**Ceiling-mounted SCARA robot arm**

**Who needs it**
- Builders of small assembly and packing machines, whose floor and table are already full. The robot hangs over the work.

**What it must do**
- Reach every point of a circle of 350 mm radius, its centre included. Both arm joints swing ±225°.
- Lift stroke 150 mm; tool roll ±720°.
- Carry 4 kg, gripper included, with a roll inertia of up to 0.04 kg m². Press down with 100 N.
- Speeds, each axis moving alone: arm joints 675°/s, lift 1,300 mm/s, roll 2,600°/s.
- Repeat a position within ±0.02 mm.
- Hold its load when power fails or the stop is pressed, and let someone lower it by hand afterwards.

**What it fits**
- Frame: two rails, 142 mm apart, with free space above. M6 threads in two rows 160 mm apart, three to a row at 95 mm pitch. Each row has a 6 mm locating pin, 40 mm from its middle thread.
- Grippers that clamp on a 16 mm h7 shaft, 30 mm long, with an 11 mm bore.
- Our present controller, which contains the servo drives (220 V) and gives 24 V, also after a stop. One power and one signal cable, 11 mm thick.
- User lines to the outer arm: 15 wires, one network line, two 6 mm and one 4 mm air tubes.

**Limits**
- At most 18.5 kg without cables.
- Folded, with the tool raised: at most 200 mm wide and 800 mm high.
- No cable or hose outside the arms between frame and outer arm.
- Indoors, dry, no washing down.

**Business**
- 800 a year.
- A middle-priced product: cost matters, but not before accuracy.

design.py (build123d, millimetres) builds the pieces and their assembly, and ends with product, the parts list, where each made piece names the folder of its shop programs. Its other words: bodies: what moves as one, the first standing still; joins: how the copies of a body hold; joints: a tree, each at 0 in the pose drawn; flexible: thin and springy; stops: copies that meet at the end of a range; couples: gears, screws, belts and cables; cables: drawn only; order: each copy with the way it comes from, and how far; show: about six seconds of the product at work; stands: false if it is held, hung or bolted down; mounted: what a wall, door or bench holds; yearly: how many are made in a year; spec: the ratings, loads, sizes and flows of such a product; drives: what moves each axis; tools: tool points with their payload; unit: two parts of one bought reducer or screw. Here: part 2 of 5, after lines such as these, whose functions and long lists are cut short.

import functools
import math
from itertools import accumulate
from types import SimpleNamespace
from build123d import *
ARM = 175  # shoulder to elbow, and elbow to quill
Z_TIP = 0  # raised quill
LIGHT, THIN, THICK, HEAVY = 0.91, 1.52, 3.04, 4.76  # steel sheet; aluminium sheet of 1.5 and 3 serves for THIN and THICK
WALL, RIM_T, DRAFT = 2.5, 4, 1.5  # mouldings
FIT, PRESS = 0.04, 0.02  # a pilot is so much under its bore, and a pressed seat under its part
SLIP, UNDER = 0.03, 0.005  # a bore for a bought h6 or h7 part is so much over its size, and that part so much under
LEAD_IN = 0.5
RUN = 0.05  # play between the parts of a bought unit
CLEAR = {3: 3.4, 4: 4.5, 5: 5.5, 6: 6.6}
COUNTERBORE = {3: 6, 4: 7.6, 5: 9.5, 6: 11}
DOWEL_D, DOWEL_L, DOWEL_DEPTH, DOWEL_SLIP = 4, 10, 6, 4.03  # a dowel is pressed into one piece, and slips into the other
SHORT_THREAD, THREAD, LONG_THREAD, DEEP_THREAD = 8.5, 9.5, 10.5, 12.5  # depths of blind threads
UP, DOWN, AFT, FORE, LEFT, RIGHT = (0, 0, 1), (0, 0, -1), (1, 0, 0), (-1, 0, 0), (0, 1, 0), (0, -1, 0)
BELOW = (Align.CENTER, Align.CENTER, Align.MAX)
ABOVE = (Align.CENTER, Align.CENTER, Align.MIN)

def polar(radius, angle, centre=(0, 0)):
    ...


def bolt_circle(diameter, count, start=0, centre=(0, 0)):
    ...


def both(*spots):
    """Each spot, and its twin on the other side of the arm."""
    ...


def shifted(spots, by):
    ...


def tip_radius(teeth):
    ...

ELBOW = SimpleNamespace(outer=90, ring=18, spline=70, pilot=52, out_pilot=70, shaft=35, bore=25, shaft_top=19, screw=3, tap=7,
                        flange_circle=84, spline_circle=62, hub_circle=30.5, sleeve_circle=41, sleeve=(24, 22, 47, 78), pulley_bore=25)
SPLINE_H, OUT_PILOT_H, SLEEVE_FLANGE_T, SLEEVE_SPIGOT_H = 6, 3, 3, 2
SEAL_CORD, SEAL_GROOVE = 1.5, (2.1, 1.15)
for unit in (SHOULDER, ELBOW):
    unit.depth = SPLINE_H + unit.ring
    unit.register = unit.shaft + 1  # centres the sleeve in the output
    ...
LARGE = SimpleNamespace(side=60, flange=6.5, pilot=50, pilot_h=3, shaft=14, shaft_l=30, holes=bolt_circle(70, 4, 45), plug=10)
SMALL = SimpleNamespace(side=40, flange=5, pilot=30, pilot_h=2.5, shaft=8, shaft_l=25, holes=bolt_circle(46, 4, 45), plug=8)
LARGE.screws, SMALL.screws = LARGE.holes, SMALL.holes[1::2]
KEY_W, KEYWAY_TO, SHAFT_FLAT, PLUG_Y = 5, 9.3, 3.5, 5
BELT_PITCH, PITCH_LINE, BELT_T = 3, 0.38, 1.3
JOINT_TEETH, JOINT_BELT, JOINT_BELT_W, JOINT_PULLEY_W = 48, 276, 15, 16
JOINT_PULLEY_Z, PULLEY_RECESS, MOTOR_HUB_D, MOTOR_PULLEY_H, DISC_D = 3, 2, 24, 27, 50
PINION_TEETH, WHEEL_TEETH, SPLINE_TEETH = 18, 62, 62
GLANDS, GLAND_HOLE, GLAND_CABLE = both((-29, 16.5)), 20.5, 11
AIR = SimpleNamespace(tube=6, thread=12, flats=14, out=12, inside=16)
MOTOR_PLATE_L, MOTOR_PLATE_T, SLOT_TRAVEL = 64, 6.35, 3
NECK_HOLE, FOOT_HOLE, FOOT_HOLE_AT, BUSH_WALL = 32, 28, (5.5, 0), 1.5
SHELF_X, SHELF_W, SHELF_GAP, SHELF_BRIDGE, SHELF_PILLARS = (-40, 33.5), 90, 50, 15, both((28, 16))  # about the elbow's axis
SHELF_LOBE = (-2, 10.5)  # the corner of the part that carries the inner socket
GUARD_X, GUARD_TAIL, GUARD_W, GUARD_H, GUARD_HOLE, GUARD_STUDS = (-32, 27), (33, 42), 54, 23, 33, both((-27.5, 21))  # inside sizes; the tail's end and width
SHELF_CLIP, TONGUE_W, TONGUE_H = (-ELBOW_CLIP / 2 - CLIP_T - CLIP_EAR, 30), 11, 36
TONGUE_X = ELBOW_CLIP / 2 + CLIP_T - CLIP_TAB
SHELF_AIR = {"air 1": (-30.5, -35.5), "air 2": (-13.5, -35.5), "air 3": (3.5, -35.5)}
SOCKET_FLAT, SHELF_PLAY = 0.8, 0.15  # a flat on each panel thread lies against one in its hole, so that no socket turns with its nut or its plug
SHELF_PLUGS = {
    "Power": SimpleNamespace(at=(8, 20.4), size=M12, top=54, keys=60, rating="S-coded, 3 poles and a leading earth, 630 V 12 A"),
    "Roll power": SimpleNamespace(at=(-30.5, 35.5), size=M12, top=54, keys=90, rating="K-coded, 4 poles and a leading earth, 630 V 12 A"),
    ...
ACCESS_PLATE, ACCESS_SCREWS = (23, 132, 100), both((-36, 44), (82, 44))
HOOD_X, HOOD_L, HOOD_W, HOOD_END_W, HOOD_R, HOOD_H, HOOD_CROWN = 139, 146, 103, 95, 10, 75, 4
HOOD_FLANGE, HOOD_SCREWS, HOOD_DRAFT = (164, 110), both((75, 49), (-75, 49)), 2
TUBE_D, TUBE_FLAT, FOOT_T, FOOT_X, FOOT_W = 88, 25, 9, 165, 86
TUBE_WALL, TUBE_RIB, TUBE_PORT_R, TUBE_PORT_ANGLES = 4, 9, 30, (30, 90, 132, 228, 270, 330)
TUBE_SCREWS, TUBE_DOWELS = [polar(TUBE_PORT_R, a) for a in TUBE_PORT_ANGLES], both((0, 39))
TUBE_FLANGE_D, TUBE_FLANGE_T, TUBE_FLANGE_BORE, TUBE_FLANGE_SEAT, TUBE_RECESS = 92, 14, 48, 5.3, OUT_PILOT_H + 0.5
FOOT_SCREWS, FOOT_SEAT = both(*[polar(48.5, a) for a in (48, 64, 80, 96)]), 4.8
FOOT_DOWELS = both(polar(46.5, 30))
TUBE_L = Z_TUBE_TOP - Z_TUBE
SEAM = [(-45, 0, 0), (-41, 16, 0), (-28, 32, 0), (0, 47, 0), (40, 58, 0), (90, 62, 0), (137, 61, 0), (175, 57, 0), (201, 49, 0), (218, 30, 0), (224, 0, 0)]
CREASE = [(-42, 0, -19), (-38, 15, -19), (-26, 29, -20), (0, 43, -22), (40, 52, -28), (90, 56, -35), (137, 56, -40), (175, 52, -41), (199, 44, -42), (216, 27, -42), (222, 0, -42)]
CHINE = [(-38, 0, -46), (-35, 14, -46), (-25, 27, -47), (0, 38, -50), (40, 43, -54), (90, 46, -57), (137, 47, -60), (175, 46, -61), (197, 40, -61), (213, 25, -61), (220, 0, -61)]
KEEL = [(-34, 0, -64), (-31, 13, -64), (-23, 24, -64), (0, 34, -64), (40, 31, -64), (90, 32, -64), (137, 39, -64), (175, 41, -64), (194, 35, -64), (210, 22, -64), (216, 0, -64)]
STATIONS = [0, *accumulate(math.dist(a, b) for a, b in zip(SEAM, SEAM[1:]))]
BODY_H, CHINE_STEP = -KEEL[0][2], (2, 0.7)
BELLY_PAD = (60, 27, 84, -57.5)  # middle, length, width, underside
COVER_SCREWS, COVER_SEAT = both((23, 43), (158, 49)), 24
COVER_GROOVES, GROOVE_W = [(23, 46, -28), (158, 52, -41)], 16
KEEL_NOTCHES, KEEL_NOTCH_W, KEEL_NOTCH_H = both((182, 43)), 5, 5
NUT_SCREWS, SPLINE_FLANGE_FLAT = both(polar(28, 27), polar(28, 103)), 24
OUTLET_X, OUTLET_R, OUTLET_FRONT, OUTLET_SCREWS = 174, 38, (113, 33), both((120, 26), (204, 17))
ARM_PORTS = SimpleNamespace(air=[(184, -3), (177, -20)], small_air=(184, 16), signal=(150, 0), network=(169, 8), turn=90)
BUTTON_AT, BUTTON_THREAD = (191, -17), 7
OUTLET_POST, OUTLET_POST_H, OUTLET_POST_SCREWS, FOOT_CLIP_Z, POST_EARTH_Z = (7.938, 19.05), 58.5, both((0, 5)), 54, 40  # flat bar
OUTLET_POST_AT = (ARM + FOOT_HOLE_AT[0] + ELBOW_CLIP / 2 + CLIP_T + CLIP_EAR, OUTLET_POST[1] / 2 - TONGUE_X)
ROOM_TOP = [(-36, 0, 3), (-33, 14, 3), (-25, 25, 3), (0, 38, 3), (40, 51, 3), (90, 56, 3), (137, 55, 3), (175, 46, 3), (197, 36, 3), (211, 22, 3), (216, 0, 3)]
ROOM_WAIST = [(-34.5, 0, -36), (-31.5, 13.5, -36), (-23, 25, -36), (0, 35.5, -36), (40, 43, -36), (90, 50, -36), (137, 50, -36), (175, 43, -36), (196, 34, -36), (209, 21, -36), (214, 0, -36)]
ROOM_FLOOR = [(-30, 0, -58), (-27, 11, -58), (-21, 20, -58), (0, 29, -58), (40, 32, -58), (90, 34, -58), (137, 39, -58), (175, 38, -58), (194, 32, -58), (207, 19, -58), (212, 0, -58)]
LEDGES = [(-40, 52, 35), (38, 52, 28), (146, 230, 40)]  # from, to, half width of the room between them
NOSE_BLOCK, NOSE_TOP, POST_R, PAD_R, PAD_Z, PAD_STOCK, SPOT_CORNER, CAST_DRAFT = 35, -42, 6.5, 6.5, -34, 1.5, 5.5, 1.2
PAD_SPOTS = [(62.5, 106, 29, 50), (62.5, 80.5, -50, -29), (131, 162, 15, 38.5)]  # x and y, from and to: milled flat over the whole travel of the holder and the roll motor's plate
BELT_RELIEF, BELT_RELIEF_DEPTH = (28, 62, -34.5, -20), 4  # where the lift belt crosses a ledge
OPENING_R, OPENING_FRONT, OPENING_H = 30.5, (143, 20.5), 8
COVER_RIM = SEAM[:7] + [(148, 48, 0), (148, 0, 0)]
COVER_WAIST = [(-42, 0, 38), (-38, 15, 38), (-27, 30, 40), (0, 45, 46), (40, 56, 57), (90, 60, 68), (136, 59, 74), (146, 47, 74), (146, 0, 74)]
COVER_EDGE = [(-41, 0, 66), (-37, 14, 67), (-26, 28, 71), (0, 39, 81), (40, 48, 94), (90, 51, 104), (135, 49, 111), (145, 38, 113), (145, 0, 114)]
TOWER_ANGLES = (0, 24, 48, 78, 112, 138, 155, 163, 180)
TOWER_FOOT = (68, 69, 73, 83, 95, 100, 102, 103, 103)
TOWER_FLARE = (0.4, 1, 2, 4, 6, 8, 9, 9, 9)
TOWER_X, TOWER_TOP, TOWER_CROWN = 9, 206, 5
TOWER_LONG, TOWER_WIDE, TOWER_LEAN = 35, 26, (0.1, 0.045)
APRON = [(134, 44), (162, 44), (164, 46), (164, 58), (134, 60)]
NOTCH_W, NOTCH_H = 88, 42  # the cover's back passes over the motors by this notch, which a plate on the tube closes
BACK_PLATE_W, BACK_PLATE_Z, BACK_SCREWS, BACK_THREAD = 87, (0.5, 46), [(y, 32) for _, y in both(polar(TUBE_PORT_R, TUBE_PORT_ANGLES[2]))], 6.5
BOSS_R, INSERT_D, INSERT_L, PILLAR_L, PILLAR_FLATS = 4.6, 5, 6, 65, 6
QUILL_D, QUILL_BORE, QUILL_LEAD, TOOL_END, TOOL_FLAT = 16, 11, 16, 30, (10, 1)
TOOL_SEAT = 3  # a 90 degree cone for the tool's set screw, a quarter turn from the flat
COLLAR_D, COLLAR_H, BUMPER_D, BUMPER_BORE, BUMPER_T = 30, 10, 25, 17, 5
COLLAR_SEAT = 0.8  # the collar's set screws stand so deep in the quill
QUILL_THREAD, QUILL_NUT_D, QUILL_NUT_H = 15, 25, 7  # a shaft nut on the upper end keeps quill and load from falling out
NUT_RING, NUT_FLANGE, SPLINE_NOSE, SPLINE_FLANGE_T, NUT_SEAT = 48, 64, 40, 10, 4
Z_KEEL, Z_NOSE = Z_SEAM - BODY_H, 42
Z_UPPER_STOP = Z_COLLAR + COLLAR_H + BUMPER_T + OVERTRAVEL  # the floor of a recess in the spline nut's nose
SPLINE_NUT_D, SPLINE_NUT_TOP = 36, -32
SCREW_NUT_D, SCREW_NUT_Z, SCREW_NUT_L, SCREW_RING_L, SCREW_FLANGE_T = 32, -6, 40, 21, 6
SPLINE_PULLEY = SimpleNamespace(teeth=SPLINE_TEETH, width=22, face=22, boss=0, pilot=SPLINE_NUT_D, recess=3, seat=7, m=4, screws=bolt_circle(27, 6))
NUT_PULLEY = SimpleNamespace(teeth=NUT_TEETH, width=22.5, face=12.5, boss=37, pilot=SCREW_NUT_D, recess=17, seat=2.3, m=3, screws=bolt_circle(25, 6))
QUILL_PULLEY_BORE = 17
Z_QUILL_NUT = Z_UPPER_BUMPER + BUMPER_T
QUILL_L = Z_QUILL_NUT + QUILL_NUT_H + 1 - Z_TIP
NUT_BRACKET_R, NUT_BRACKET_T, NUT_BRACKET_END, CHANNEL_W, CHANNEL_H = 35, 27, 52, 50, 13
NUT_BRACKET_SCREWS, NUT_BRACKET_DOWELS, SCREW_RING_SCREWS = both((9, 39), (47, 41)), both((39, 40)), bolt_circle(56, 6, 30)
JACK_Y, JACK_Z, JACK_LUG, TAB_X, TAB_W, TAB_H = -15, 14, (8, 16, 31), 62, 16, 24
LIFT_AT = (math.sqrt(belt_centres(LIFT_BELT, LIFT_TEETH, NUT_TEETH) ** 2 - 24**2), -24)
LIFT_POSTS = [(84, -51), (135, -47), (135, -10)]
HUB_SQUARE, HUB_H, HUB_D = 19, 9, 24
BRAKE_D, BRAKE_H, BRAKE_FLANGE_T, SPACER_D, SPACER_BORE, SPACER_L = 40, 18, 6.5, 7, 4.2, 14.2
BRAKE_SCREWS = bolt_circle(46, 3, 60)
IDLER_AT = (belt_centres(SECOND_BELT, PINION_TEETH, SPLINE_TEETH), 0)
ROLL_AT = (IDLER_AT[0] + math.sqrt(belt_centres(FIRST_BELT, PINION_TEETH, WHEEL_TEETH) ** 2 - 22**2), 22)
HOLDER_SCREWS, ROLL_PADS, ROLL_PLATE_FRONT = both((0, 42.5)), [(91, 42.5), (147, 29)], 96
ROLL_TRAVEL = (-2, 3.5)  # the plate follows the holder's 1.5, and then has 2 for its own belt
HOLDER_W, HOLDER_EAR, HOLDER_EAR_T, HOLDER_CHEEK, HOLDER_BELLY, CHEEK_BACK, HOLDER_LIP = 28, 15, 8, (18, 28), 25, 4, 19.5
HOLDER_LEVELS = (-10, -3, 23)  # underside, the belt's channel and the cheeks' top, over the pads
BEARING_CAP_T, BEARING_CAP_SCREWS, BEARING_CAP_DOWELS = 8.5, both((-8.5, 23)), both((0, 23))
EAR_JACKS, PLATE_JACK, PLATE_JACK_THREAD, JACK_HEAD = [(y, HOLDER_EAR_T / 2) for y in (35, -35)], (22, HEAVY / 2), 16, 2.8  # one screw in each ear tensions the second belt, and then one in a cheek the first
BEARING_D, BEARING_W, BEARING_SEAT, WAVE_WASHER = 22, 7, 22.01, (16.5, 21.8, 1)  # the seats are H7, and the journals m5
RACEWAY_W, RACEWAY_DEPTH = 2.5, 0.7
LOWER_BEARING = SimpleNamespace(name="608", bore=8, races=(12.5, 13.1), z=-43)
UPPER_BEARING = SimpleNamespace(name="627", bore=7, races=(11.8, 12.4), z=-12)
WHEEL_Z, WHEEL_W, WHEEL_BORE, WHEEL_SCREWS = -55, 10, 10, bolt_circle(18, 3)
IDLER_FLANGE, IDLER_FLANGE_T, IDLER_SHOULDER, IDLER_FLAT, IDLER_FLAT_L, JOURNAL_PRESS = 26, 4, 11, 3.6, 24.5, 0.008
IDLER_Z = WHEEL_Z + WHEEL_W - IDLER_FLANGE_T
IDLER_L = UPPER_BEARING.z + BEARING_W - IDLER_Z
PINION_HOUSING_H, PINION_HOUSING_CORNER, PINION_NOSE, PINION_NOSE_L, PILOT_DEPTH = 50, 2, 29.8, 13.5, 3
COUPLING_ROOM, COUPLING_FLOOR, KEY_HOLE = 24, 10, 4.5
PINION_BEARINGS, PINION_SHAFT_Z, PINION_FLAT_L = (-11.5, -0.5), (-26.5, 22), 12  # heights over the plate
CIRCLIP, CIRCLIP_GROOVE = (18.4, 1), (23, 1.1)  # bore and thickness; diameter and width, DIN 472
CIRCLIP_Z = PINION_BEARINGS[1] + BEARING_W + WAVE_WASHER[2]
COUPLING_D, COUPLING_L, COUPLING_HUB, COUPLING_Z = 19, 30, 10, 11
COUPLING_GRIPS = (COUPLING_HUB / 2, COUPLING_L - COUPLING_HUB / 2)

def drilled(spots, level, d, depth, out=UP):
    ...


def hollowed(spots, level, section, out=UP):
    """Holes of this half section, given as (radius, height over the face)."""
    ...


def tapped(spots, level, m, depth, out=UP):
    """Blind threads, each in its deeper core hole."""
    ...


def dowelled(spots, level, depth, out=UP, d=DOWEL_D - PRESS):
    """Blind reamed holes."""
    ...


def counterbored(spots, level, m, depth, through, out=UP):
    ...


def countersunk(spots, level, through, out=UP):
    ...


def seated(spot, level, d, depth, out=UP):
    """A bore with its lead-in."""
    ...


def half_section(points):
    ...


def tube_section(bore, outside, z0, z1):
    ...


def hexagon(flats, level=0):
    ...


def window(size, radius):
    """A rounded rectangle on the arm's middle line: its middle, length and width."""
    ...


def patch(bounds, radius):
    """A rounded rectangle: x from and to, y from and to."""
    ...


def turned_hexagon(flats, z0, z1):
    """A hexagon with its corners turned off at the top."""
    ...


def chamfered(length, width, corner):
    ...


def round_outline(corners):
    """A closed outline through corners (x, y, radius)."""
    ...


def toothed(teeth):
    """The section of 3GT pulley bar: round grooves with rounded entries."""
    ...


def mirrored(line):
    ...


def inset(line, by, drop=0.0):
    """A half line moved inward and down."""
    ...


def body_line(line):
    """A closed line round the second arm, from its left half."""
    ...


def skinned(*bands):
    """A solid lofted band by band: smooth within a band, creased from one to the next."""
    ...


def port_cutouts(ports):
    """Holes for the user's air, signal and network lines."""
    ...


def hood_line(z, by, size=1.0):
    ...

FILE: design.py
def hood_form(wall=0.0):
    lean, top = math.tan(math.radians(HOOD_DRAFT)) * HOOD_H + wall, HOOD_H - wall
    edge = 3 - wall
    shoulder = [hood_line(top - edge + edge * math.sin(a), lean + edge * (1 - math.cos(a))) for a in map(math.radians, (0, 27, 54, 81))]
    crown = [shoulder[-1]] + [hood_line(top + HOOD_CROWN * (1 - size**2), lean + edge, size) for size in (0.75, 0.45, 0.1)]
    return skinned([hood_line(-1 if wall else 1, wall), shoulder[0]], shoulder, crown)


def hood_outside():
    with BuildPart() as outside:
        extrude(window((0, *HOOD_FLANGE), 6), RIM_T, taper=DRAFT)
        fillet(outside.faces().sort_by(Axis.Z)[-1].edges(), 1)
        add(hood_form())
        fillet(outside.faces().filter_by(Plane.XY).sort_by(Axis.Z)[1].inner_wires()[0].edges(), 1.2)
        drilled(HOOD_SCREWS, RIM_T, CLEAR[4], RIM_T)
    return outside.part


def make_hood():
    with BuildPart() as hood:
        add(hood_outside())
        add(hood_form(WALL), mode=Mode.SUBTRACT)
    return hood.part


def make_access_plate():
    with BuildPart() as plate:
        extrude(window(ACCESS_PLATE, 6), THIN)
        drilled(ACCESS_SCREWS, THIN, CLEAR[4], THIN)
    return plate.part


def guard_web():
    """The guard's flat part, between its two bends."""
    (front, back), (end, width), w = GUARD_X, GUARD_TAIL, GUARD_W / 2 - THIN
    half = [(front, w, 0), (back, w, 0), (back, width / 2, 1), (end, width / 2, 3)]
    with BuildSketch() as web:
        add(round_outline([(x, -y, r) for x, y, r in half] + half[::-1]))
        for spots, d in (([(0, 0)], GUARD_HOLE), (SHELF_PILLARS, CLEAR[4]), (GUARD_STUDS, 3)):
            with Locations(*spots):
                Circle(d / 2, mode=Mode.SUBTRACT)
    return web.sketch


def make_belt_guard():
    """Keeps the lines off the elbow's belt and pulley, and carries the clips of that motor's leads. It lies here with its walls up."""
    front, back = GUARD_X
    with BuildPart() as guard:
        with BuildSketch(Plane.YZ.offset(front)):
            with Locations((GUARD_W / 2 - THIN, 2 * THIN)):
                Circle(2 * THIN)
                Circle(THIN, mode=Mode.SUBTRACT)
                Rectangle(2 * THIN, 2 * THIN, align=(Align.MIN, Align.MAX), mode=Mode.INTERSECT)
            with Locations((GUARD_W / 2, 2 * THIN)):
                Rectangle(THIN, GUARD_H - THIN, align=Align.MIN)
        extrude(amount=back - front)
        mirror(about=Plane.XZ)
        extrude(guard_web(), THIN, dir=UP)
    return guard.part


def flatted(mount, play=0.0):
    """The section of a socket's panel thread, with its flat toward the back; with play, its hole."""
    with BuildSketch() as section:
        Circle(mount / 2 + play)
        split(bisect_by=Plane.YZ.offset(mount / 2 - SOCKET_FLAT + play), keep=Keep.BOTTOM)
    return section.sketch


def shelf_blank():
    """The shelf's flat part. It is open toward the motor, so that the harness is laid in from the side."""
    (front, back), w, gap, root = SHELF_X, SHELF_W / 2, SHELF_GAP / 2, TONGUE_X + THICK
    a, b, (x, y) = SHELF_CLIP[0] - TONGUE_W / 2, SHELF_CLIP[0] + TONGUE_W / 2, SHELF_LOBE
    with BuildSketch() as blank:
        add(round_outline([(front, -w, 3), (back, -w, 8), (back, w, 8), (front, w, 3), (front, gap, 3), (x, gap, 3), (x, y, 10), (SHELF_BRIDGE, y, 4), (SHELF_BRIDGE, b, 1), (root, b, 0), (root, a, 0),
                           (SHELF_BRIDGE, a, 1), (SHELF_BRIDGE, -gap, 1), (front, -gap, 3)]))
        for spots, d in ((SHELF_AIR.values(), AIR.thread + 2 * SHELF_PLAY), (SHELF_PILLARS, CLEAR[4])):
            with Locations(*spots):
                Circle(d / 2, mode=Mode.SUBTRACT)
        add([Pos(*plug.at) * flatted(plug.size.mount, SHELF_PLAY) for plug in SHELF_PLUGS.values()], mode=Mode.SUBTRACT)
    return blank.sketch


def make_plug_shelf():
    """The harness parts here, under the hood. The tongue carries the elbow's upper clip."""
    with BuildPart() as shelf:
        extrude(shelf_blank(), THICK, dir=UP)
        with BuildSketch(Plane.XZ.offset(-SHELF_CLIP[0])):
            with Locations((TONGUE_X + THICK, 2 * THICK)):
                Circle(2 * THICK)
                Circle(THICK, mode=Mode.SUBTRACT)
                Rectangle(2 * THICK, 2 * THICK, align=Align.MAX, mode=Mode.INTERSECT)
            with Locations((TONGUE_X - THICK, 2 * THICK)):
                Rectangle(THICK, TONGUE_H - 2 * THICK, align=Align.MIN)
        extrude(amount=TONGUE_W / 2, both=True)
        drilled([SHELF_CLIP], TONGUE_X, 4, THICK, AFT)
    return shelf.part


# ======== Elbow tube


def tube_outline(wall=0.0):
    with BuildSketch() as outline:
        Circle(TUBE_D / 2 - wall)
        with Locations((wall - TUBE_FLAT, 0)):
            Rectangle(TUBE_D, TUBE_D, align=(Align.MAX, Align.CENTER), mode=Mode.SUBTRACT)
        fillet(outline.vertices().filter_by(lambda v: v.X < 0), 2)
    return outline.sketch


def tube_profile():
    with BuildSketch() as room:
        add(tube_outline(TUBE_WALL))
        for angle in TUBE_PORT_ANGLES:
            with Locations(polar(TUBE_PORT_R + 10, angle)):
                SlotCenterToCenter(20, TUBE_RIB, rotation=angle, mode=Mode.SUBTRACT)
    with BuildSketch() as profile:
        add(tube_outline())
        add(room.faces().sort_by(SortBy.AREA)[-1], mode=Mode.SUBTRACT)
    return profile.sketch


def make_elbow_tube():
    with BuildPart() as tube:
        extrude(tube_profile(), TUBE_L)
        for level, out in ((0, DOWN), (TUBE_L, UP)):
            tapped(TUBE_SCREWS, level, 5, DEEP_THREAD, out)
            dowelled(TUBE_DOWELS, level, DOWEL_DEPTH, out)
        tapped(shifted(BACK_SCREWS, (0, -FOOT_T)), -TUBE_FLAT, 3, BACK_THREAD, FORE)
    return tube.part


def make_tube_flange():
    floor = TUBE_FLANGE_T - TUBE_RECESS
    with BuildPart() as flange:
        revolve(half_section(tube_section(TUBE_FLANGE_BORE, TUBE_FLANGE_D, 0, TUBE_FLANGE_T)), Axis.Z)
        seated((0, 0), TUBE_FLANGE_T, ELBOW.out_pilot, TUBE_RECESS)
        counterbored(TUBE_SCREWS, floor, 5, floor - TUBE_FLANGE_SEAT, floor)
        tapped(ELBOW.flange_screws, TUBE_FLANGE_T, 3, SHORT_THREAD)
        dowelled(TUBE_DOWELS, 0, DOWEL_DEPTH, DOWN, DOWEL_SLIP)
    return flange.part


def foot_outline():
    with BuildSketch() as outline:
        add(Pos(-ARM, 0) * Face(body_line(SEAM)))
        with Locations((FOOT_X - ARM, 0)):
            Rectangle(2 * ARM, ARM, align=(Align.MAX, Align.CENTER), mode=Mode.SUBTRACT)
        with Locations((-TUBE_FLAT, 0)):
            add(Pos(TUBE_FLAT / 2, 0) * chamfered(TUBE_FLAT, FOOT_W, 5))
        fillet(outline.vertices().filter_by(lambda v: abs(v.X + ARM - FOOT_X) < 0.01 and abs(v.Y) < FOOT_W / 2 + 1), 3.5)
    return outline.sketch


def make_tube_foot():
    with BuildPart() as foot:
        extrude(foot_outline(), FOOT_T, dir=UP)
        seated(FOOT_HOLE_AT, FOOT_T, FOOT_HOLE, FOOT_T)
        seated(FOOT_HOLE_AT, 0, FOOT_HOLE, FOOT_T, DOWN)
        drilled(TUBE_SCREWS, FOOT_T, CLEAR[5], FOOT_T)
        drilled(TUBE_DOWELS + FOOT_DOWELS, FOOT_T, DOWEL_SLIP, FOOT_T)
        counterbored(FOOT_SCREWS, FOOT_T, 4, FOOT_T - FOOT_SEAT, FOOT_T)
    return foot.part


# ======== Second arm


@functools.cache
def body_form():
    lines = [body_line(line) for line in (SEAM, CREASE, CHINE, inset(CHINE, *CHINE_STEP), KEEL)]
    middle, length, width, level = BELLY_PAD
    with BuildPart() as form:
        add(skinned(*zip(lines, lines[1:])))
        extrude(Pos(0, 0, level) * window((middle, length, width), 2), 8, taper=-CAST_DRAFT)
    return form.part


def pad_spots():
    return shifted(HOLDER_SCREWS, IDLER_AT) + ROLL_PADS


def pad_outlines(reach=20):
    """Cast pads under the bearing holder and the roll motor's plate, which run out so far toward the wall."""
    left, right, front, back = pad_spots()
    with BuildSketch() as pads:
        for a, b in ((left, front), (right, (right[0] + 5, right[1])), (back, (back[0], back[1] + 2))):
            with Locations(((a[0] + b[0]) / 2, (a[1] + b[1] + math.copysign(reach, a[1])) / 2)):
                RectangleRounded(b[0] - a[0] + 2 * PAD_R, b[1] - a[1] + 2 * PAD_R + reach, SPOT_CORNER)
    return pads.sketch


@functools.cache
def body_room():
    """The room in the casting, between its ledges, posts and pads."""
    top, waist, floor = (body_line(line) for line in (ROOM_TOP, ROOM_WAIST, ROOM_FLOOR))
    over = ROOM_TOP[0][2]
    with BuildSketch(Plane.XY.offset(over)) as ledges:
        for start, end, half in LEDGES:
            with Locations(*both(((start + end) / 2, half + 20))):
                RectangleRounded(end - start, 40, 5)
        for x, y in LIFT_POSTS:
            with Locations((x, y) if y > -40 else (x, y - 10)):
                Circle(POST_R) if y > -40 else SlotCenterToCenter(20, 2 * POST_R, rotation=90)
    with BuildPart() as room:
        add(skinned([top, waist], [waist, floor]))
        for outline in (ledges.sketch, Pos(0, 0, PAD_Z + PAD_STOCK) * pad_outlines(), Pos(0, 0, NOSE_TOP) * window((-20, 2 * NOSE_BLOCK + 40, 120), 20)):
            for face in outline.faces():
                extrude(face, BODY_H + over, dir=DOWN, taper=-CAST_DRAFT, mode=Mode.SUBTRACT)
    return room.solids().sort_by(SortBy.VOLUME)[-1]


def outlet_opening():
    front, half = OPENING_FRONT
    with BuildSketch() as opening:
        add(window(((front + OUTLET_X) / 2, OUTLET_X - front, 2 * half), 3.5))
        with Locations((OUTLET_X, 0)):
            Circle(OPENING_R)
    return opening.sketch


def side_slot(x, y, width):
    """A slot that runs out of the arm's side, from the middle of its round end."""
    with BuildSketch() as slot:
        with Locations((x, y + math.copysign(width / 2, y))):
            SlotCenterToCenter(width, width, rotation=90)
    return slot.sketch


def make_second_arm():
    with BuildPart() as body:
        add(body_form())
        add(body_room(), mode=Mode.SUBTRACT)
        for spot in PAD_SPOTS:
            extrude(patch(spot, SPOT_CORNER), PAD_Z, mode=Mode.SUBTRACT)
        extrude(patch(BELT_RELIEF, SPOT_CORNER), -BELT_RELIEF_DEPTH, mode=Mode.SUBTRACT)
        extrude(Pos(0, 0, -BODY_H) * outlet_opening(), OPENING_H, mode=Mode.SUBTRACT)
        for x, y, top in COVER_GROOVES:
            for spot in both((x, y)):
                extrude(Pos(0, 0, top) * side_slot(*spot, GROOVE_W), -BODY_H, mode=Mode.SUBTRACT)
        for spot in KEEL_NOTCHES:
            extrude(Pos(0, 0, -BODY_H) * side_slot(*spot, KEEL_NOTCH_W), KEEL_NOTCH_H, mode=Mode.SUBTRACT)
        seated((0, 0), -BODY_H, NUT_RING, BODY_H + NOSE_TOP, DOWN)
        counterbored(COVER_SCREWS, -BODY_H, 4, BODY_H - COVER_SEAT, BODY_H, DOWN)
        tapped(NUT_SCREWS, -BODY_H, 4, THREAD, DOWN)
        drilled(OUTLET_SCREWS, -BODY_H, 4, BODY_H + ROOM_FLOOR[0][2], DOWN)
        tapped(shifted(FOOT_SCREWS, (ARM, 0)) + NUT_BRACKET_SCREWS + LIFT_POSTS, 0, 4, DEEP_THREAD)
        dowelled(shifted(FOOT_DOWELS, (ARM, 0)) + NUT_BRACKET_DOWELS, 0, DOWEL_DEPTH)
        tapped(pad_spots(), PAD_Z, 5, THREAD)
    return body.part


def cover_line(line):
    flank, (corner, back, middle) = line[:7], line[6:]
    far_corner, far_back = mirrored([corner, back])
    nose = Edge.make_spline(mirrored(flank[:0:-1]) + flank, parameters=[-s for s in STATIONS[6:0:-1]] + STATIONS[:7])
    return Wire([nose, Edge.make_line(corner, back), Edge.make_spline([back, middle, far_back]), Edge.make_line(far_back, far_corner)])

def tower_line(heights, flares, size, wall):
    """An oval round the tower, with a height and a flare at each of its angles, in the same four stretches as the cover's lines."""
    line = []
    for angle, z, flare in zip(TOWER_ANGLES, heights, flares):
        long, wide = (size * (half + lean * max(TOWER_TOP - z, 0) + flare - wall) for half, lean in zip((TOWER_LONG, TOWER_WIDE), TOWER_LEAN))
        line.append((TOWER_X - long * math.cos(math.radians(angle)), wide * math.sin(math.radians(angle)), z - wall))
    oval = Edge.make_spline(mirrored(line[:0:-1]) + line[:-1], periodic=True, parameters=[-a for a in TOWER_ANGLES[:0:-1]] + list(TOWER_ANGLES)).geom_adaptor()
    a, b = TOWER_ANGLES[6:8]
    stretches = [[start + (end - start) * k / n for k in range(n + 1)] for start, end, n in ((-a, a, 24), (a, b, 2), (b, 360 - b, 4), (360 - b, 360 - a, 2))]
    return Wire([Edge.make_spline([Vector(oval.Value((t + 180) % 360 - 180)) for t in angles], parameters=angles) for angles in stretches])


@functools.cache
def cover_form(wall=0.0):
    """Hump and tower as one skin; with a wall, the room in them."""
    rim, waist, edge = (cover_line(inset(line, wall, drop)) for line, drop in ((COVER_RIM, bool(wall)), (COVER_WAIST, wall / 4), (COVER_EDGE, wall)))
    blend = [tower_line([z + (f + 3) * up for z, f in zip(TOWER_FOOT, TOWER_FLARE)], [f * out for f in TOWER_FLARE], 1, wall) for out, up in ((1, 0), (0.5, 0.2), (0.15, 0.55), (0, 1.1))]
    count = len(TOWER_ANGLES)
    dome = [tower_line([TOWER_TOP + TOWER_CROWN * up] * count, [0] * count, size, wall) for size, up in ((1, 0), (0.8, 0.4), (0.5, 0.78), (0.15, 1))]
    return skinned([rim, waist], [waist, edge], [edge, blend[0]], blend, [blend[-1], dome[0]], dome)


def apron(side):
    return Face(Wire.make_polygon([(x, side * y) for x, y in APRON[::side]]))


def cover_outside():
    with BuildPart() as outside:
        add(cover_form())
        for side in (1, -1):
            extrude(apron(side), FOOT_T, dir=UP, taper=DRAFT)
    return outside.part


def cover_room():
    """The front bosses hang from the cover's shoulders, and stand on pillars."""
    height = COVER_EDGE[4][2] - PILLAR_L
    with BuildPart() as bosses:
        for x, y in COVER_SCREWS[:2]:
            with BuildSketch(Plane.XY.offset(PILLAR_L)):
                with Locations((x, y + math.copysign(6, y))):
                    SlotCenterToCenter(12, 2 * BOSS_R, rotation=90)
            extrude(amount=height, taper=-0.6)
        hollowed(COVER_SCREWS[:2], PILLAR_L, [(0, 0), (INSERT_D / 2, 0), (INSERT_D / 2, INSERT_L + 0.5), (INSERT_D / 2 - 0.4, height), (0, height)])
    with BuildPart() as pockets:
        for side, spot in zip((1, -1), COVER_SCREWS[2:]):
            extrude(Face(apron(side).outer_wire().offset_2d(-WALL, Kind.INTERSECTION)), FOOT_T - WALL, dir=UP, taper=DRAFT)
            with Locations(spot):
                Cone(BOSS_R, BOSS_R + 0.2, FOOT_T, align=ABOVE, mode=Mode.SUBTRACT)
    with BuildPart() as room:
        add(cover_form(WALL))
        add(bosses.part, mode=Mode.SUBTRACT)
        add(pockets.solids().sort_by(SortBy.VOLUME)[-2:])
        with Locations(*COVER_SCREWS[2:]):
            Cylinder(INSERT_D / 2, INSERT_L + 0.5, align=ABOVE)
    return room.part


def cover_notch():
    half, top = NOTCH_W / 2, NOTCH_W / 2 - NOTCH_H * math.tan(math.radians(DRAFT))
    with BuildPart() as notch:
        extrude(Plane.YZ.offset(ARM - TUBE_FLAT) * round_outline([(-half, -1, 0), (half, -1, 0), (top, NOTCH_H, 3), (-top, NOTCH_H, 3)]), 10, dir=FORE)
    return notch.part


def make_tower_cover():
    with BuildPart() as cover:
        add(cover_outside())
        add([cover_room(), cover_notch()], mode=Mode.SUBTRACT)
    return cover.part


def make_back_plate():
    """Lies on the tube's flat; x runs across the arm, and y up from the seam."""
    low, high = BACK_PLATE_Z
    with BuildPart() as plate:
        extrude(Pos(0, (low + high) / 2) * window((0, BACK_PLATE_W, high - low), 2), LIGHT)
        drilled(BACK_SCREWS, LIGHT, CLEAR[3], LIGHT)
    return plate.part


def make_outlet_plate():
    front, half = OUTLET_FRONT
    with BuildPart() as plate:
        with BuildSketch() as outline:
            with BuildLine():
                Polyline((OUTLET_X, OUTLET_R), (front, half), (front, -half), (OUTLET_X, -OUTLET_R))
                ThreePointArc((OUTLET_X, -OUTLET_R), (OUTLET_X + OUTLET_R, 0), (OUTLET_X, OUTLET_R))
            make_face()
            fillet(outline.vertices().group_by(Axis.X)[0], 4)
        extrude(amount=THIN, dir=UP)
        extrude(port_cutouts(ARM_PORTS), THIN, mode=Mode.SUBTRACT)
        drilled([BUTTON_AT], THIN, BUTTON_THREAD + 0.2, THIN)
        drilled(OUTLET_SCREWS + shifted(OUTLET_POST_SCREWS, OUTLET_POST_AT), THIN, CLEAR[4], THIN)
    return plate.part


def make_outlet_post():
    with BuildPart() as post:
        Box(*OUTLET_POST, OUTLET_POST_H, align=ABOVE)
        tapped(OUTLET_POST_SCREWS, 0, 4, SHORT_THREAD, DOWN)
        tapped([(0, FOOT_CLIP_Z)], -OUTLET_POST[1] / 2, 4, SHORT_THREAD, RIGHT)
        tapped([(0, POST_EARTH_Z)], OUTLET_POST[1] / 2, 4, LONG_THREAD, LEFT)
    return post.part


# ======== Lift and roll


def nut_bracket_outline():
    (x, y), r = NUT_BRACKET_SCREWS[0], NUT_BRACKET_R
    half = [(NUT_BRACKET_END, 46, 3), (34, 46, 3), (34, r, 4.5), (x + 5, r, 4.5), (x + 5, y + 4.5, 3), (x - 5, y + 4.5, 3), (x - 5, 30, 0)]
    with BuildSketch() as outline:
        add(round_outline(half + [(a, -b, corner) for a, b, corner in half[::-1]]))
        Circle(r)
        fillet(outline.vertices().filter_by(lambda v: abs(v.X - x + 5) < 0.01 and abs(v.Y) < r), 4.5)
    return outline.sketch


def belt_channel():
    """The lift belt's way under the bracket."""
    x, y = LIFT_AT
    with BuildSketch() as channel:
        SlotCenterPoint((0.3 * x, 0.3 * y), (0, 0), CHANNEL_W)
    return channel.sketch


def jack_lug():
    length, width, _ = JACK_LUG
    return Pos(0, JACK_Y) * window((NUT_BRACKET_END - length / 2, length, width), 1)


def make_nut_bracket():
    with BuildPart() as bracket:
        extrude(nut_bracket_outline(), NUT_BRACKET_T, dir=UP)
        extrude(jack_lug(), JACK_LUG[2])
        extrude(belt_channel(), CHANNEL_H, mode=Mode.SUBTRACT)
        seated((0, 0), NUT_BRACKET_T, NUT_RING, NUT_BRACKET_T)
        tapped(SCREW_RING_SCREWS, NUT_BRACKET_T, 4, SHORT_THREAD)
        drilled(NUT_BRACKET_SCREWS, NUT_BRACKET_T, CLEAR[4], NUT_BRACKET_T)
        dowelled(NUT_BRACKET_DOWELS, 0, DOWEL_DEPTH, DOWN, DOWEL_SLIP)
    return bracket.part


def lift_plate_blank():
    """The flat part of the plate, in the second arm's coordinates."""
    front, a, b = TAB_X + 2 * HEAVY, JACK_Y - TAB_W / 2, JACK_Y + TAB_W / 2
    with BuildSketch() as blank:
        add(round_outline([(front, b, 0), (front, a, 0), (76, a, 2), (76, -56.5, 6), (128, -56.5, 6), (141, -51.5, 6), (141, -3, 5), (128, 1, 6), (80, 1, 3), (76, b, 2)]))
        with Locations(*LIFT_POSTS):
            SlotCenterToCenter(SLOT_TRAVEL, CLEAR[4], mode=Mode.SUBTRACT)
    return blank.sketch


def make_lift_motor_plate():
    with BuildPart() as plate:
        extrude(lift_plate_blank(), HEAVY, dir=UP)
        with BuildSketch(Plane.XZ.offset(-JACK_Y)):
            with Locations((TAB_X + 2 * HEAVY, 2 * HEAVY)):
                Circle(2 * HEAVY)
                Circle(HEAVY, mode=Mode.SUBTRACT)
                Rectangle(2 * HEAVY, 2 * HEAVY, align=Align.MAX, mode=Mode.INTERSECT)
            with Locations((TAB_X, 2 * HEAVY)):
                Rectangle(HEAVY, TAB_H - 2 * HEAVY, align=Align.MIN)
        extrude(amount=TAB_W / 2, both=True)
        seated(LIFT_AT, HEAVY, SMALL.pilot + SLIP, HEAVY)
        drilled(shifted(SMALL.screws + BRAKE_SCREWS, LIFT_AT), HEAVY, 4, HEAVY)
        drilled([(JACK_Y, JACK_Z)], TAB_X, 4, HEAVY, FORE)
    return plate.part


def roll_plate_blank():
    back, forward = ROLL_TRAVEL
    with BuildSketch() as blank:
        add(round_outline([(82.5, 48.5, 5), (82.5, 35, 5), (ROLL_PLATE_FRONT, 31, 3), (ROLL_PLATE_FRONT, 1, 4), (139, 1, 4), (139, 19, 3), (154, 23, 5), (154, 35, 5), (134, 35, 2), (134, 44, 4),
                           (101, 44, 3), (96, 48.5, 3)]))
        with Locations(*shifted(ROLL_PADS, (-(back + forward) / 2, 0))):
            SlotCenterToCenter(forward - back, CLEAR[5], mode=Mode.SUBTRACT)
    return blank.sketch


def make_roll_motor_plate():
    with BuildPart() as plate:
        extrude(roll_plate_blank(), HEAVY, dir=UP)
        seated(ROLL_AT, HEAVY, SMALL.pilot + SLIP, HEAVY)
        drilled(shifted(SMALL.screws, ROLL_AT), HEAVY, 4, HEAVY)
    return plate.part


def pinion_housing_outline():
    return window((0, SMALL.side, SMALL.side), PINION_HOUSING_CORNER)


def make_pinion_housing():
    """Stands with its nose through the roll motor's plate, at z = 0, and carries the motor. Two long screws clamp all three."""
    top, floor, (groove, width) = PINION_HOUSING_H, COUPLING_FLOOR, CIRCLIP_GROOVE
    with BuildPart() as housing:
        extrude(pinion_housing_outline(), top)
        Cylinder(PINION_NOSE / 2, PINION_NOSE_L, align=BELOW)
        chamfer(housing.edges().sort_by(Axis.Z)[0], LEAD_IN)
        seated((0, 0), top, SMALL.pilot + SLIP, PILOT_DEPTH)
        drilled([(0, 0)], top, COUPLING_ROOM, top - floor)
        seated((0, 0), floor, BEARING_SEAT, floor - PINION_BEARINGS[0])
        drilled([(0, 0)], CIRCLIP_Z + CIRCLIP[1], groove, width)
        drilled([(0, 0)], 0, HOLDER_LIP, PINION_NOSE_L)
        drilled(SMALL.screws, top, CLEAR[4], top)
        for out in (AFT, LEFT):
            drilled([(0, COUPLING_Z + COUPLING_GRIPS[0])], SMALL.side / 2, KEY_HOLE, SMALL.side / 2, out)
    return housing.part


def pinion_shaft_section(stock=0.0):
    (low, top), (a, b), edge = PINION_SHAFT_Z, PINION_BEARINGS, LEAD_IN
    r, journal, collar = (SMALL.shaft - FIT / 2) / 2, (LOWER_BEARING.bore + JOURNAL_PRESS) / 2 + stock, IDLER_SHOULDER / 2
    return [(0, low), (r - edge, low), (r, low + edge), (r, a - edge), (journal, a), (journal, a + BEARING_W), (collar, a + BEARING_W),
            (collar, b), (journal, b), (journal, b + BEARING_W), (r, b + BEARING_W + edge), (r, top - edge), (r - edge, top), (0, top)]


def make_pinion_shaft():
    low, top = PINION_SHAFT_Z
    with BuildPart() as shaft:
        revolve(half_section(pinion_shaft_section()), Axis.Z)
        with Locations((SHAFT_FLAT, 0, low), (SHAFT_FLAT, 0, top - PINION_FLAT_L)):
            Box(2, SMALL.shaft, PINION_FLAT_L, align=(Align.MIN, Align.CENTER, Align.MIN), mode=Mode.SUBTRACT)
    return shaft.part


def quill_pulley(size):
    """Sits with its recess, at z = 0, on the end of a nut."""
    with BuildPart() as pulley:
        extrude(toothed(size.teeth), size.face, dir=UP)
        if size.boss:
            Cylinder(size.boss / 2, size.width, align=ABOVE)
        drilled([(0, 0)], size.width, QUILL_PULLEY_BORE, size.width)
        seated((0, 0), 0, size.pilot, size.recess, DOWN)
        counterbored(size.screws, size.width, size.m, size.width - size.recess - size.seat, size.width - size.recess)
    return pulley.part


def make_spline_pulley():
    return quill_pulley(SPLINE_PULLEY)


def make_nut_pulley():
    return quill_pulley(NUT_PULLEY)


def make_idler_wheel():
    with BuildPart() as wheel:
        extrude(toothed(WHEEL_TEETH), WHEEL_W, dir=UP)
        drilled([(0, 0)], WHEEL_W, WHEEL_BORE, WHEEL_W)
        seated((0, 0), WHEEL_W, IDLER_FLANGE, IDLER_FLANGE_T)
        countersunk(WHEEL_SCREWS, 0, WHEEL_W - IDLER_FLANGE_T, DOWN)
    return wheel.part


def idler_journals():
    """Diameter, start and end of each bearing's seat."""
    low = LOWER_BEARING.z - IDLER_Z
    return [(LOWER_BEARING.bore + JOURNAL_PRESS, low, low + BEARING_W), (UPPER_BEARING.bore + JOURNAL_PRESS, IDLER_L - BEARING_W - LEAD_IN, IDLER_L)]


def idler_section(stock=0.0):
    (lower, a, b), (upper, c, end) = ((d / 2 + stock, start, end) for d, start, end in idler_journals())
    flange, shoulder, r, edge = (IDLER_FLANGE - FIT) / 2, IDLER_SHOULDER / 2, (SMALL.shaft - FIT / 2) / 2, LEAD_IN
    return [(0, 0), (flange - edge, 0), (flange, edge), (flange, IDLER_FLANGE_T), (shoulder, IDLER_FLANGE_T), (shoulder, a), (lower, a), (lower, b), (r, b + edge), (r, c), (upper, c),
            (upper, end - edge), (upper - edge, end), (0, end)]


def make_idler_shaft():
    with BuildPart() as shaft:
        revolve(half_section(idler_section()), Axis.Z)
        drilled(WHEEL_SCREWS, IDLER_FLANGE_T, 3, IDLER_FLANGE_T)
        with Locations((IDLER_FLAT, 0, IDLER_L)):
            Box(2, SMALL.shaft, IDLER_FLAT_L, align=(Align.MIN, Align.CENTER, Align.MAX), mode=Mode.SUBTRACT)
    return shaft.part


def holder_outline():
    w, ear, cheek, end = HOLDER_W / 2, HOLDER_EAR / 2, HOLDER_CHEEK[1], HOLDER_SCREWS[0][1] + 6
    half = [(w, cheek, 2), (ear, cheek, 4), (ear, end, 7), (-ear, end, 7), (-ear, cheek, 4), (-w, cheek, 2)]
    return round_outline(half + [(-x, -y, r) for x, y, r in half])


def holder_slots():
    with BuildSketch() as slots:
        with Locations(*HOLDER_SCREWS):
            SlotCenterToCenter(SLOT_TRAVEL, CLEAR[5])
    return slots.sketch


def make_bearing_holder():
    (inner, outer), (bottom, channel, top), seat_z = HOLDER_CHEEK, HOLDER_LEVELS, LOWER_BEARING.z - PAD_Z
    with BuildPart() as holder:
        extrude(Pos(0, 0, bottom) * holder_outline(), top - bottom, dir=UP)
        with Locations((0, 0, channel)):
            Box(2 * HOLDER_W, 2 * inner, top - channel, align=ABOVE, mode=Mode.SUBTRACT)
        with Locations(*[(x, y, HOLDER_EAR_T) for x, y in both((0, outer + HOLDER_W), (CHEEK_BACK + HOLDER_W, outer))]):
            Box(2 * HOLDER_W, 2 * HOLDER_W, top, align=ABOVE, mode=Mode.SUBTRACT)
        with Locations(*both((0, HOLDER_BELLY + HOLDER_W))):
            Box(2 * HOLDER_W, 2 * HOLDER_W, -bottom, align=BELOW, mode=Mode.SUBTRACT)
        seated((0, 0), channel, BEARING_SEAT, channel - seat_z)
        drilled([(0, 0)], channel, HOLDER_LIP, channel - bottom)
        extrude(holder_slots(), HOLDER_EAR_T, mode=Mode.SUBTRACT)
        tapped(BEARING_CAP_SCREWS, top, 4, THREAD)
        dowelled(BEARING_CAP_DOWELS, top, DOWEL_DEPTH)
        drilled(EAR_JACKS, -HOLDER_EAR / 2, 4, HOLDER_EAR, FORE)
        tapped([PLATE_JACK], HOLDER_W / 2, 4, PLATE_JACK_THREAD, AFT)
    return holder.part


def bearing_cap_outline():
    r, outer = HOLDER_W / 2, HOLDER_CHEEK[1]
    with BuildSketch() as outline:
        Circle(r)
        split(bisect_by=Plane.YZ)
        add(window(((CHEEK_BACK - r) / 2, CHEEK_BACK + r, 2 * outer), 2))
        fillet(outline.vertices().filter_by(lambda v: abs(v.X - CHEEK_BACK) < 0.01 and abs(v.Y) < r), 4)
    return outline.sketch


def bearing_cap_depth():
    return UPPER_BEARING.z + BEARING_W + WAVE_WASHER[2] - PAD_Z - HOLDER_LEVELS[2]


def make_bearing_cap():
    """Its wave washer preloads both bearings."""
    with BuildPart() as cap:
        extrude(bearing_cap_outline(), BEARING_CAP_T, dir=UP)
        seated((0, 0), 0, BEARING_SEAT, bearing_cap_depth(), DOWN)
        drilled([(0, 0)], BEARING_CAP_T, WAVE_WASHER[0], BEARING_CAP_T)
        drilled(BEARING_CAP_SCREWS, BEARING_CAP_T, CLEAR[4], BEARING_CAP_T)
        drilled(BEARING_CAP_DOWELS, BEARING_CAP_T, DOWEL_SLIP, BEARING_CAP_T)
    return cap.part


def make_brake_hub():
    with BuildPart() as hub:
        Cylinder(HUB_D / 2, HUB_H, align=ABOVE)
        Box(HUB_SQUARE, HUB_SQUARE, HUB_H, align=ABOVE, mode=Mode.INTERSECT)
        seated((0, 0), HUB_H, SMALL.shaft, HUB_H)
        for out in (AFT, LEFT):
            drilled([(0, HUB_H / 2)], HUB_SQUARE / 2, 4, HUB_SQUARE / 2, out)
    return hub.part


def make_brake_spacer():
    with BuildPart() as spacer:
        revolve(half_section(tube_section(SPACER_BORE, SPACER_D, 0, SPACER_L)), Axis.Z)
    return spacer.part


def collar_section():
    bore, r, c = (QUILL_D + SLIP) / 2, COLLAR_D / 2, LEAD_IN
    return [(bore + c, 0), (r - c, 0), (r, c), (r, COLLAR_H - c), (r - c, COLLAR_H), (bore + c, COLLAR_H), (bore, COLLAR_H - c), (bore, c)]


def make_stop_collar():
    with BuildPart() as collar:
        revolve(half_section(collar_section()), Axis.Z)
        for level, out in ((-COLLAR_D / 2, FORE), (COLLAR_D / 2, LEFT)):
            drilled([(0, COLLAR_H / 2)], level, 4, COLLAR_D / 2, out)
    return collar.part


def make_bumper():
    with BuildPart() as bumper:
        revolve(half_section(tube_section(BUMPER_BORE, BUMPER_D, 0, BUMPER_T)), Axis.Z)
    return bumper.part


# ======== Bought units


def race(unit, play):
    """The crossed-roller bearing's vee, from below."""
    r, z = unit.spline / 2 + play, 2 - SPLINE_H - unit.ring / 2
    return [(r, z - 2.5), (r + 2.5, z), (r, z + 2.5)]


def seal_groove(pilot, level, out):
    inner, (width, depth) = pilot / 2 + LEAD_IN, SEAL_GROOVE
    hollowed([(0, 0)], level, [(inner, 0), (inner + width, 0), (inner + width, -depth), (inner, -depth)], out)


def make_circular_spline(unit):
    """The reducer's fixed part, with its mounting face at z = 0."""
    shaft, pilot, r, low = unit.shaft / 2 + RUN, (unit.pilot - FIT) / 2, unit.spline / 2, 4 - unit.depth
    with BuildPart() as spline:
        revolve(half_section([(shaft, -3), (pilot, -3), (pilot, low), (r, low), *race(unit, 0), (r, 0), (pilot, 0), (pilot, 5.5), (pilot - LEAD_IN, 6), (shaft, 6)]), Axis.Z)
        seal_groove(unit.pilot, 0, UP)
        drilled(unit.spline_screws, 0, unit.screw, unit.tap)
    return spline.part


def make_flexspline(unit):
    """The reducer's output: flexspline, outer bearing ring and sealed cover."""
    shaft, cup, r, pilot, low = unit.shaft / 2 + RUN, unit.pilot / 2 - 0.1, unit.spline / 2 + RUN, (unit.out_pilot - FIT) / 2, -unit.depth
    cover = [(shaft, low - OUT_PILOT_H), (pilot - LEAD_IN, low - OUT_PILOT_H), (pilot, low - OUT_PILOT_H + LEAD_IN), (pilot, low), (unit.outer / 2, low), (unit.outer / 2, -SPLINE_H), (r, -SPLINE_H)]
    hat = [(r, low + 3.9), (cup, low + 3.9), (cup, -4), (cup - 0.8, -4), (cup - 0.8, low + 3.5), (shaft, low + 3.5)]
    with BuildPart() as output:
        revolve(half_section(cover + race(unit, RUN)[::-1] + hat), Axis.Z)
        seal_groove(unit.out_pilot, low, DOWN)
        seated((0, 0), low - OUT_PILOT_H, unit.register, SLEEVE_SPIGOT_H + 0.3, DOWN)
        drilled(unit.flange_screws, -SPLINE_H, CLEAR[unit.screw], unit.ring)
        drilled(unit.sleeve_screws, low - OUT_PILOT_H, 3, 6, DOWN)
    return output.part


def make_wave_generator(unit):
    """The hollow input shaft with its cam and bearings."""
    bore, r, cam, low, top = unit.bore / 2, (unit.shaft - FIT) / 2, unit.pilot / 2 - 0.95, -unit.depth, unit.shaft_top
    with BuildPart() as shaft:
        revolve(half_section([(bore, low - 0.5), (r, low - 0.5), (r, low + 3.5 + RUN), (r + 4, low + 3.5 + RUN), (r + 4, low + 8), (r, low + 8), (r, -11), (cam, -11), (cam, -3 - RUN),
                              (r, -3 - RUN), (r, top - 0.3), (r - 0.3, top), (bore, top)]), Axis.Z)
        drilled(unit.hub_screws, top, 3, 7)
    return shaft.part


def plug_levels(length):
    """Heights of a motor's power and encoder plugs."""
    return length - 42, length - 12


def make_motor(size, length):
    """The case, with the flange's face at z = 0 and the shaft downward."""
    with BuildPart() as case:
        extrude(chamfered(size.side, size.side, size.side / 15), length - 20)
        extrude(chamfered(size.side - 2, size.side - 2, size.side / 5), length)
        with Locations(*[(x * 1.08, y * 1.08, size.flange) for x, y in size.holes]):
            Cylinder(6.5, length, align=ABOVE, mode=Mode.SUBTRACT)
        Cylinder((size.pilot - UNDER) / 2, size.pilot_h, align=BELOW)
        for z, y in zip(plug_levels(length), (-PLUG_Y, PLUG_Y)):
            with Locations(((size.side + size.plug - 2) / 2, y, z)):
                Box(size.plug + 2, 13, 12)
        drilled(size.holes, size.flange, CLEAR[4], size.flange)
        drilled([(0, 0)], length - 22, size.shaft + 3 + 2 * RUN, length)
        drilled([(0, 0)], length - 30 + RUN, size.side / 2 + 1, length - 42 + 2 * RUN)
    return case.part


def make_rotor(size, length):
    with BuildPart() as rotor:
        drive_end = -size.pilot_h - 0.35 if size is LARGE else -size.pilot_h
        r, journal, core, end = (size.shaft - UNDER) / 2, size.shaft / 2 + 1.5, size.side / 4, -size.shaft_l
        revolve(half_section([(0, end), (r - LEAD_IN, end), (r, end + LEAD_IN), (r, drive_end), (journal, drive_end), (journal, 12), (core, 12), (core, length - 30),
                              (journal, length - 30), (journal, length - 23), (0, length - 23)]), Axis.Z)
        if size is LARGE:
            with BuildSketch(Plane.YZ):
                with Locations((0, end + 12)):
                    SlotOverall(18, KEY_W - FIT / 2, rotation=90)
            extrude(amount=KEYWAY_TO - 0.3)
            drilled([(0, 0)], end, 5, 11, DOWN)
        else:
            with Locations((SHAFT_FLAT, 0, end)):
                Box(2, size.shaft, 20, align=(Align.MIN, Align.CENTER, Align.MIN), mode=Mode.SUBTRACT)
    return rotor.part


def make_motor_pulley():
    """A catalogue pulley with a hub and a keyway."""
    with BuildPart() as pulley:
        extrude(toothed(JOINT_TEETH), JOINT_PULLEY_W, dir=UP)
        Cylinder(MOTOR_HUB_D / 2, MOTOR_PULLEY_H, align=ABOVE)
        seated((0, 0), MOTOR_PULLEY_H, LARGE.shaft, MOTOR_PULLEY_H)
        Box(KEYWAY_TO, KEY_W, MOTOR_PULLEY_H, align=(Align.MIN, Align.CENTER, Align.MIN), mode=Mode.SUBTRACT)
    return pulley.part


def make_pinion(size):
    """A flanged catalogue pulley for an 8 mm shaft, from its lower flange at z = 0."""
    r, top = tip_radius(size.teeth), size.width + 2 + size.hub
    with BuildPart() as pinion:
        extrude(toothed(size.teeth), size.width + 2, dir=UP)
        with Locations((0, 0, 0), (0, 0, size.width + 1)):
            Cylinder(r + 2.2, 1, align=ABOVE)
        with Locations((0, 0, top)):
            Cylinder(size.hub_d / 2, size.hub, align=BELOW)
        if size.boss:
            Cylinder(size.hub_d / 2, size.boss, align=BELOW)
        drilled([(0, 0)], top, SMALL.shaft, top + size.boss)
        for z, out, _ in size.grips:
            drilled([(0, z)], r + 1, 3, r + 1, out)
    return pinion.part


def make_coupling():
    """Two hubs with their set screws' holes."""
    with BuildPart() as coupling:
        with Locations((0, 0, 0), (0, 0, COUPLING_L - COUPLING_HUB)):
            Cylinder(COUPLING_D / 2, COUPLING_HUB, align=ABOVE)
        Cylinder(COUPLING_D / 2 - 1, COUPLING_L, align=ABOVE)
        drilled([(0, 0)], COUPLING_L, SMALL.shaft, COUPLING_L)
        drilled([(0, 0)], COUPLING_L - COUPLING_HUB, COUPLING_D - 6, COUPLING_L - 2 * COUPLING_HUB)
        for out in (AFT, LEFT):
            drilled([(0, z) for z in COUPLING_GRIPS], COUPLING_D / 2, 3, COUPLING_D / 2, out)
    return coupling.part


def make_circlip():
    bore, t = CIRCLIP
    with BuildPart() as circlip:
        revolve(half_section(tube_section(bore, CIRCLIP_GROOVE[0], 0, t)), Axis.Z, 320)
    return circlip.part


def make_belt(first, second, centres, width):
    with BuildPart() as belt:
        for grow, mode in ((BELT_T, Mode.ADD), (0, Mode.SUBTRACT)):
            a, b = tip_radius(first) + grow, tip_radius(second) + grow
            angle = math.degrees(math.acos((a - b) / centres))
            with BuildSketch():
                with BuildLine():
                    ThreePointArc(polar(a, angle), (-a, 0), polar(a, -angle))
                    Line(polar(a, -angle), polar(b, -angle, (centres, 0)))
                    ThreePointArc(polar(b, -angle, (centres, 0)), (centres + b, 0), polar(b, angle, (centres, 0)))
                    Line(polar(b, angle, (centres, 0)), polar(a, angle))
                make_face()
            extrude(amount=width, dir=UP, mode=mode)
    return belt.part


def make_quill():
    """Comes with its ends machined."""
    length, depth = TOOL_FLAT
    r, start, thread, shoulder = (QUILL_D - UNDER) / 2, TOOL_END + COLLAR_H + 1, QUILL_THREAD / 2, Z_QUILL_NUT - Z_TIP
    with BuildPart() as quill:
        revolve(half_section([(QUILL_BORE / 2, 0), (r - LEAD_IN, 0), (r, LEAD_IN), (r, shoulder), (thread, shoulder), (thread, QUILL_L - LEAD_IN), (thread - LEAD_IN, QUILL_L),
                              (QUILL_BORE / 2, QUILL_L)]), Axis.Z)
        drilled(bolt_circle(QUILL_D + 0.6, 4, 45), QUILL_L, 2.4, QUILL_L - start)
        with Locations((0, QUILL_D / 2, TOOL_END / 2)):
            Box(QUILL_D, 2 * depth, length, mode=Mode.SUBTRACT)
        hollowed([(0, TOOL_END / 2)], QUILL_D / 2, [(0, 0), (TOOL_SEAT / 2, 0), (0, -TOOL_SEAT / 2)], AFT)
        for out in (FORE, LEFT):
            drilled([(0, TOOL_END + COLLAR_H / 2)], sum(out) * QUILL_D / 2, 4.2, COLLAR_SEAT, out)
    return quill.part


def make_quill_nut():
    with BuildPart() as nut:
        revolve(half_section(tube_section(QUILL_THREAD, QUILL_NUT_D, 0, QUILL_NUT_H)), Axis.Z)
        with PolarLocations(QUILL_NUT_D / 2, 4):
            Box(4, 4, QUILL_NUT_H, align=ABOVE, mode=Mode.SUBTRACT)
    return nut.part


def nut_bearing(r, z0, z1):
    """The ridge on which a nut runs in its ring, from below."""
    return [(r, z0), (r + 3, z0), (r + 3, z1), (r, z1)]


def ball_track(bearing, r, play=0.0):
    """From the ring's face at r to the floor of the inner raceway, from below."""
    floor, (low, high) = bearing.races[0] / 2 - RACEWAY_DEPTH + play, ((BEARING_W + side * (RACEWAY_W - 2 * play)) / 2 for side in (-1, 1))
    return [(r, low), (floor, low), (floor, high), (r, high)]


def make_inner_ring(bearing):
    bore, r = bearing.bore / 2, bearing.races[0] / 2
    with BuildPart() as ring:
        revolve(half_section([(bore, 0), (r, 0), *ball_track(bearing, r), (r, BEARING_W), (bore, BEARING_W)]), Axis.Z)
    return ring.part


def make_outer_ring(bearing):
    bore, r = bearing.races[1] / 2, BEARING_D / 2
    with BuildPart() as ring:
        revolve(half_section([(bore, 0), (r, 0), (r, BEARING_W), (bore, BEARING_W), *ball_track(bearing, bore, RUN)[::-1]]), Axis.Z)
    return ring.part


def make_spline_ring():
    """The fixed ring of the spline nut's bearing, with its flange under z = 0."""
    r, bore, top = (NUT_RING - FIT) / 2, SPLINE_NUT_D / 2 + RUN, BODY_H + NOSE_TOP + 4
    with BuildPart() as ring:
        revolve(half_section([(bore, -SPLINE_FLANGE_T), (NUT_FLANGE / 2, -SPLINE_FLANGE_T), (NUT_FLANGE / 2, 0), (r, 0), (r, top - LEAD_IN), (r - LEAD_IN, top), (bore, top),
                              *nut_bearing(bore, 2 - RUN, 20 + RUN)[::-1]]), Axis.Z)
        with Locations((-SPLINE_FLANGE_FLAT, 0)):
            Box(20, NUT_FLANGE, SPLINE_FLANGE_T, align=(Align.MAX, Align.CENTER, Align.MAX), mode=Mode.SUBTRACT)
        with BuildSketch(Plane.XY.offset(-NUT_SEAT)):
            for x, y in NUT_SCREWS:
                with Locations((x * 1.15, y * 1.15)):
                    SlotCenterToCenter(0.3 * math.hypot(x, y), COUNTERBORE[4], rotation=math.degrees(math.atan2(y, x)))
        extrude(amount=-SPLINE_FLANGE_T, mode=Mode.SUBTRACT)
        drilled(NUT_SCREWS, 0, CLEAR[4], NUT_SEAT)
    return ring.part

def make_spline_nut():
    bore, r, low, top, nose = QUILL_D / 2 + 0.02, (SPLINE_NUT_D - FIT) / 2, Z_NOSE - Z_KEEL, BODY_H + SPLINE_NUT_TOP, -SPLINE_FLANGE_T - 0.5
    with BuildPart() as nut:
        revolve(half_section([(bore, low), (SPLINE_NOSE / 2 - 1, low), (SPLINE_NOSE / 2, low + 1), (SPLINE_NOSE / 2, nose), (r, nose), *nut_bearing(r, 2, 20), (r, top), (bore, top)]), Axis.Z)
        with Locations(*[(x, y, low) for x, y in bolt_circle(QUILL_D + 0.6, 4, 45)]):
            Cylinder(1.17, top - low, align=ABOVE)
        drilled([(0, 0)], low, COLLAR_D + 1, Z_UPPER_STOP - Z_NOSE, DOWN)
        drilled(SPLINE_PULLEY.screws, top, 4, 7)
    return nut.part


def make_screw_ring():
    """The fixed ring of the screw nut's bearing, which hangs from its flange at z = 0."""
    bore, r, low = SCREW_NUT_D / 2 + RUN, (NUT_RING - FIT) / 2, SCREW_FLANGE_T - SCREW_RING_L
    with BuildPart() as ring:
        revolve(half_section([(bore, low), (r - LEAD_IN, low), (r, low + LEAD_IN), (r, 0), (NUT_FLANGE / 2, 0), (NUT_FLANGE / 2, SCREW_FLANGE_T), (bore, SCREW_FLANGE_T),
                              *nut_bearing(bore, -12 - RUN, 3 + RUN)[::-1]]), Axis.Z)
        drilled(SCREW_RING_SCREWS, SCREW_FLANGE_T, CLEAR[4], SCREW_FLANGE_T)
    return ring.part


def make_screw_nut():
    bore, r, low = QUILL_D / 2 + 0.02, (SCREW_NUT_D - FIT) / 2, SCREW_NUT_Z - NUT_BRACKET_T
    with BuildPart() as nut:
        revolve(half_section([(bore, low), (r, low), *nut_bearing(r, -12, 3), (r, low + SCREW_NUT_L), (bore, low + SCREW_NUT_L)]), Axis.Z)
        drilled(NUT_PULLEY.screws, low, 3, 7, DOWN)
    return nut.part


def make_brake():
    with BuildPart() as brake:
        Cylinder(BRAKE_D / 2, BRAKE_H, align=BELOW)
        with BuildSketch():
            for x, y in BRAKE_SCREWS:
                with Locations((x * 0.8, y * 0.8)):
                    SlotCenterToCenter(0.4 * math.hypot(x, y), 9, rotation=math.degrees(math.atan2(y, x)))
        extrude(amount=-BRAKE_FLANGE_T)
        drilled(BRAKE_SCREWS, 0, CLEAR[4], BRAKE_FLANGE_T)
        drilled(BRAKE_SCREWS, -BRAKE_FLANGE_T, COUNTERBORE[4], BRAKE_H)
        drilled([(0, 0)], 0, HUB_D + 1, BRAKE_H)
        drilled([(0, 0)], RUN - 2, 32 + 2 * RUN, 3 + 2 * RUN)
    return brake.part


def make_brake_disc():
    with BuildPart() as disc:
        with BuildSketch(Plane.XY.offset(-2)):
            Circle(16)
            Rectangle(HUB_SQUARE + FIT, HUB_SQUARE + FIT, mode=Mode.SUBTRACT)
        extrude(amount=-3)
    return disc.part


def make_gland():
    with BuildPart() as gland:
        Cylinder(10, 9, align=BELOW)
        extrude(hexagon(26), 5)
        Cylinder(10.5, 20, align=ABOVE)
        add(turned_hexagon(26, 17, 27))
        Cylinder(11, 31, align=ABOVE)
        fillet(gland.edges().sort_by(Axis.Z)[-1], 3)
        drilled([(0, 0)], 31, GLAND_CABLE, 40)
        drilled([(0, 0)], -9, 13, 26, DOWN)
    return gland.part
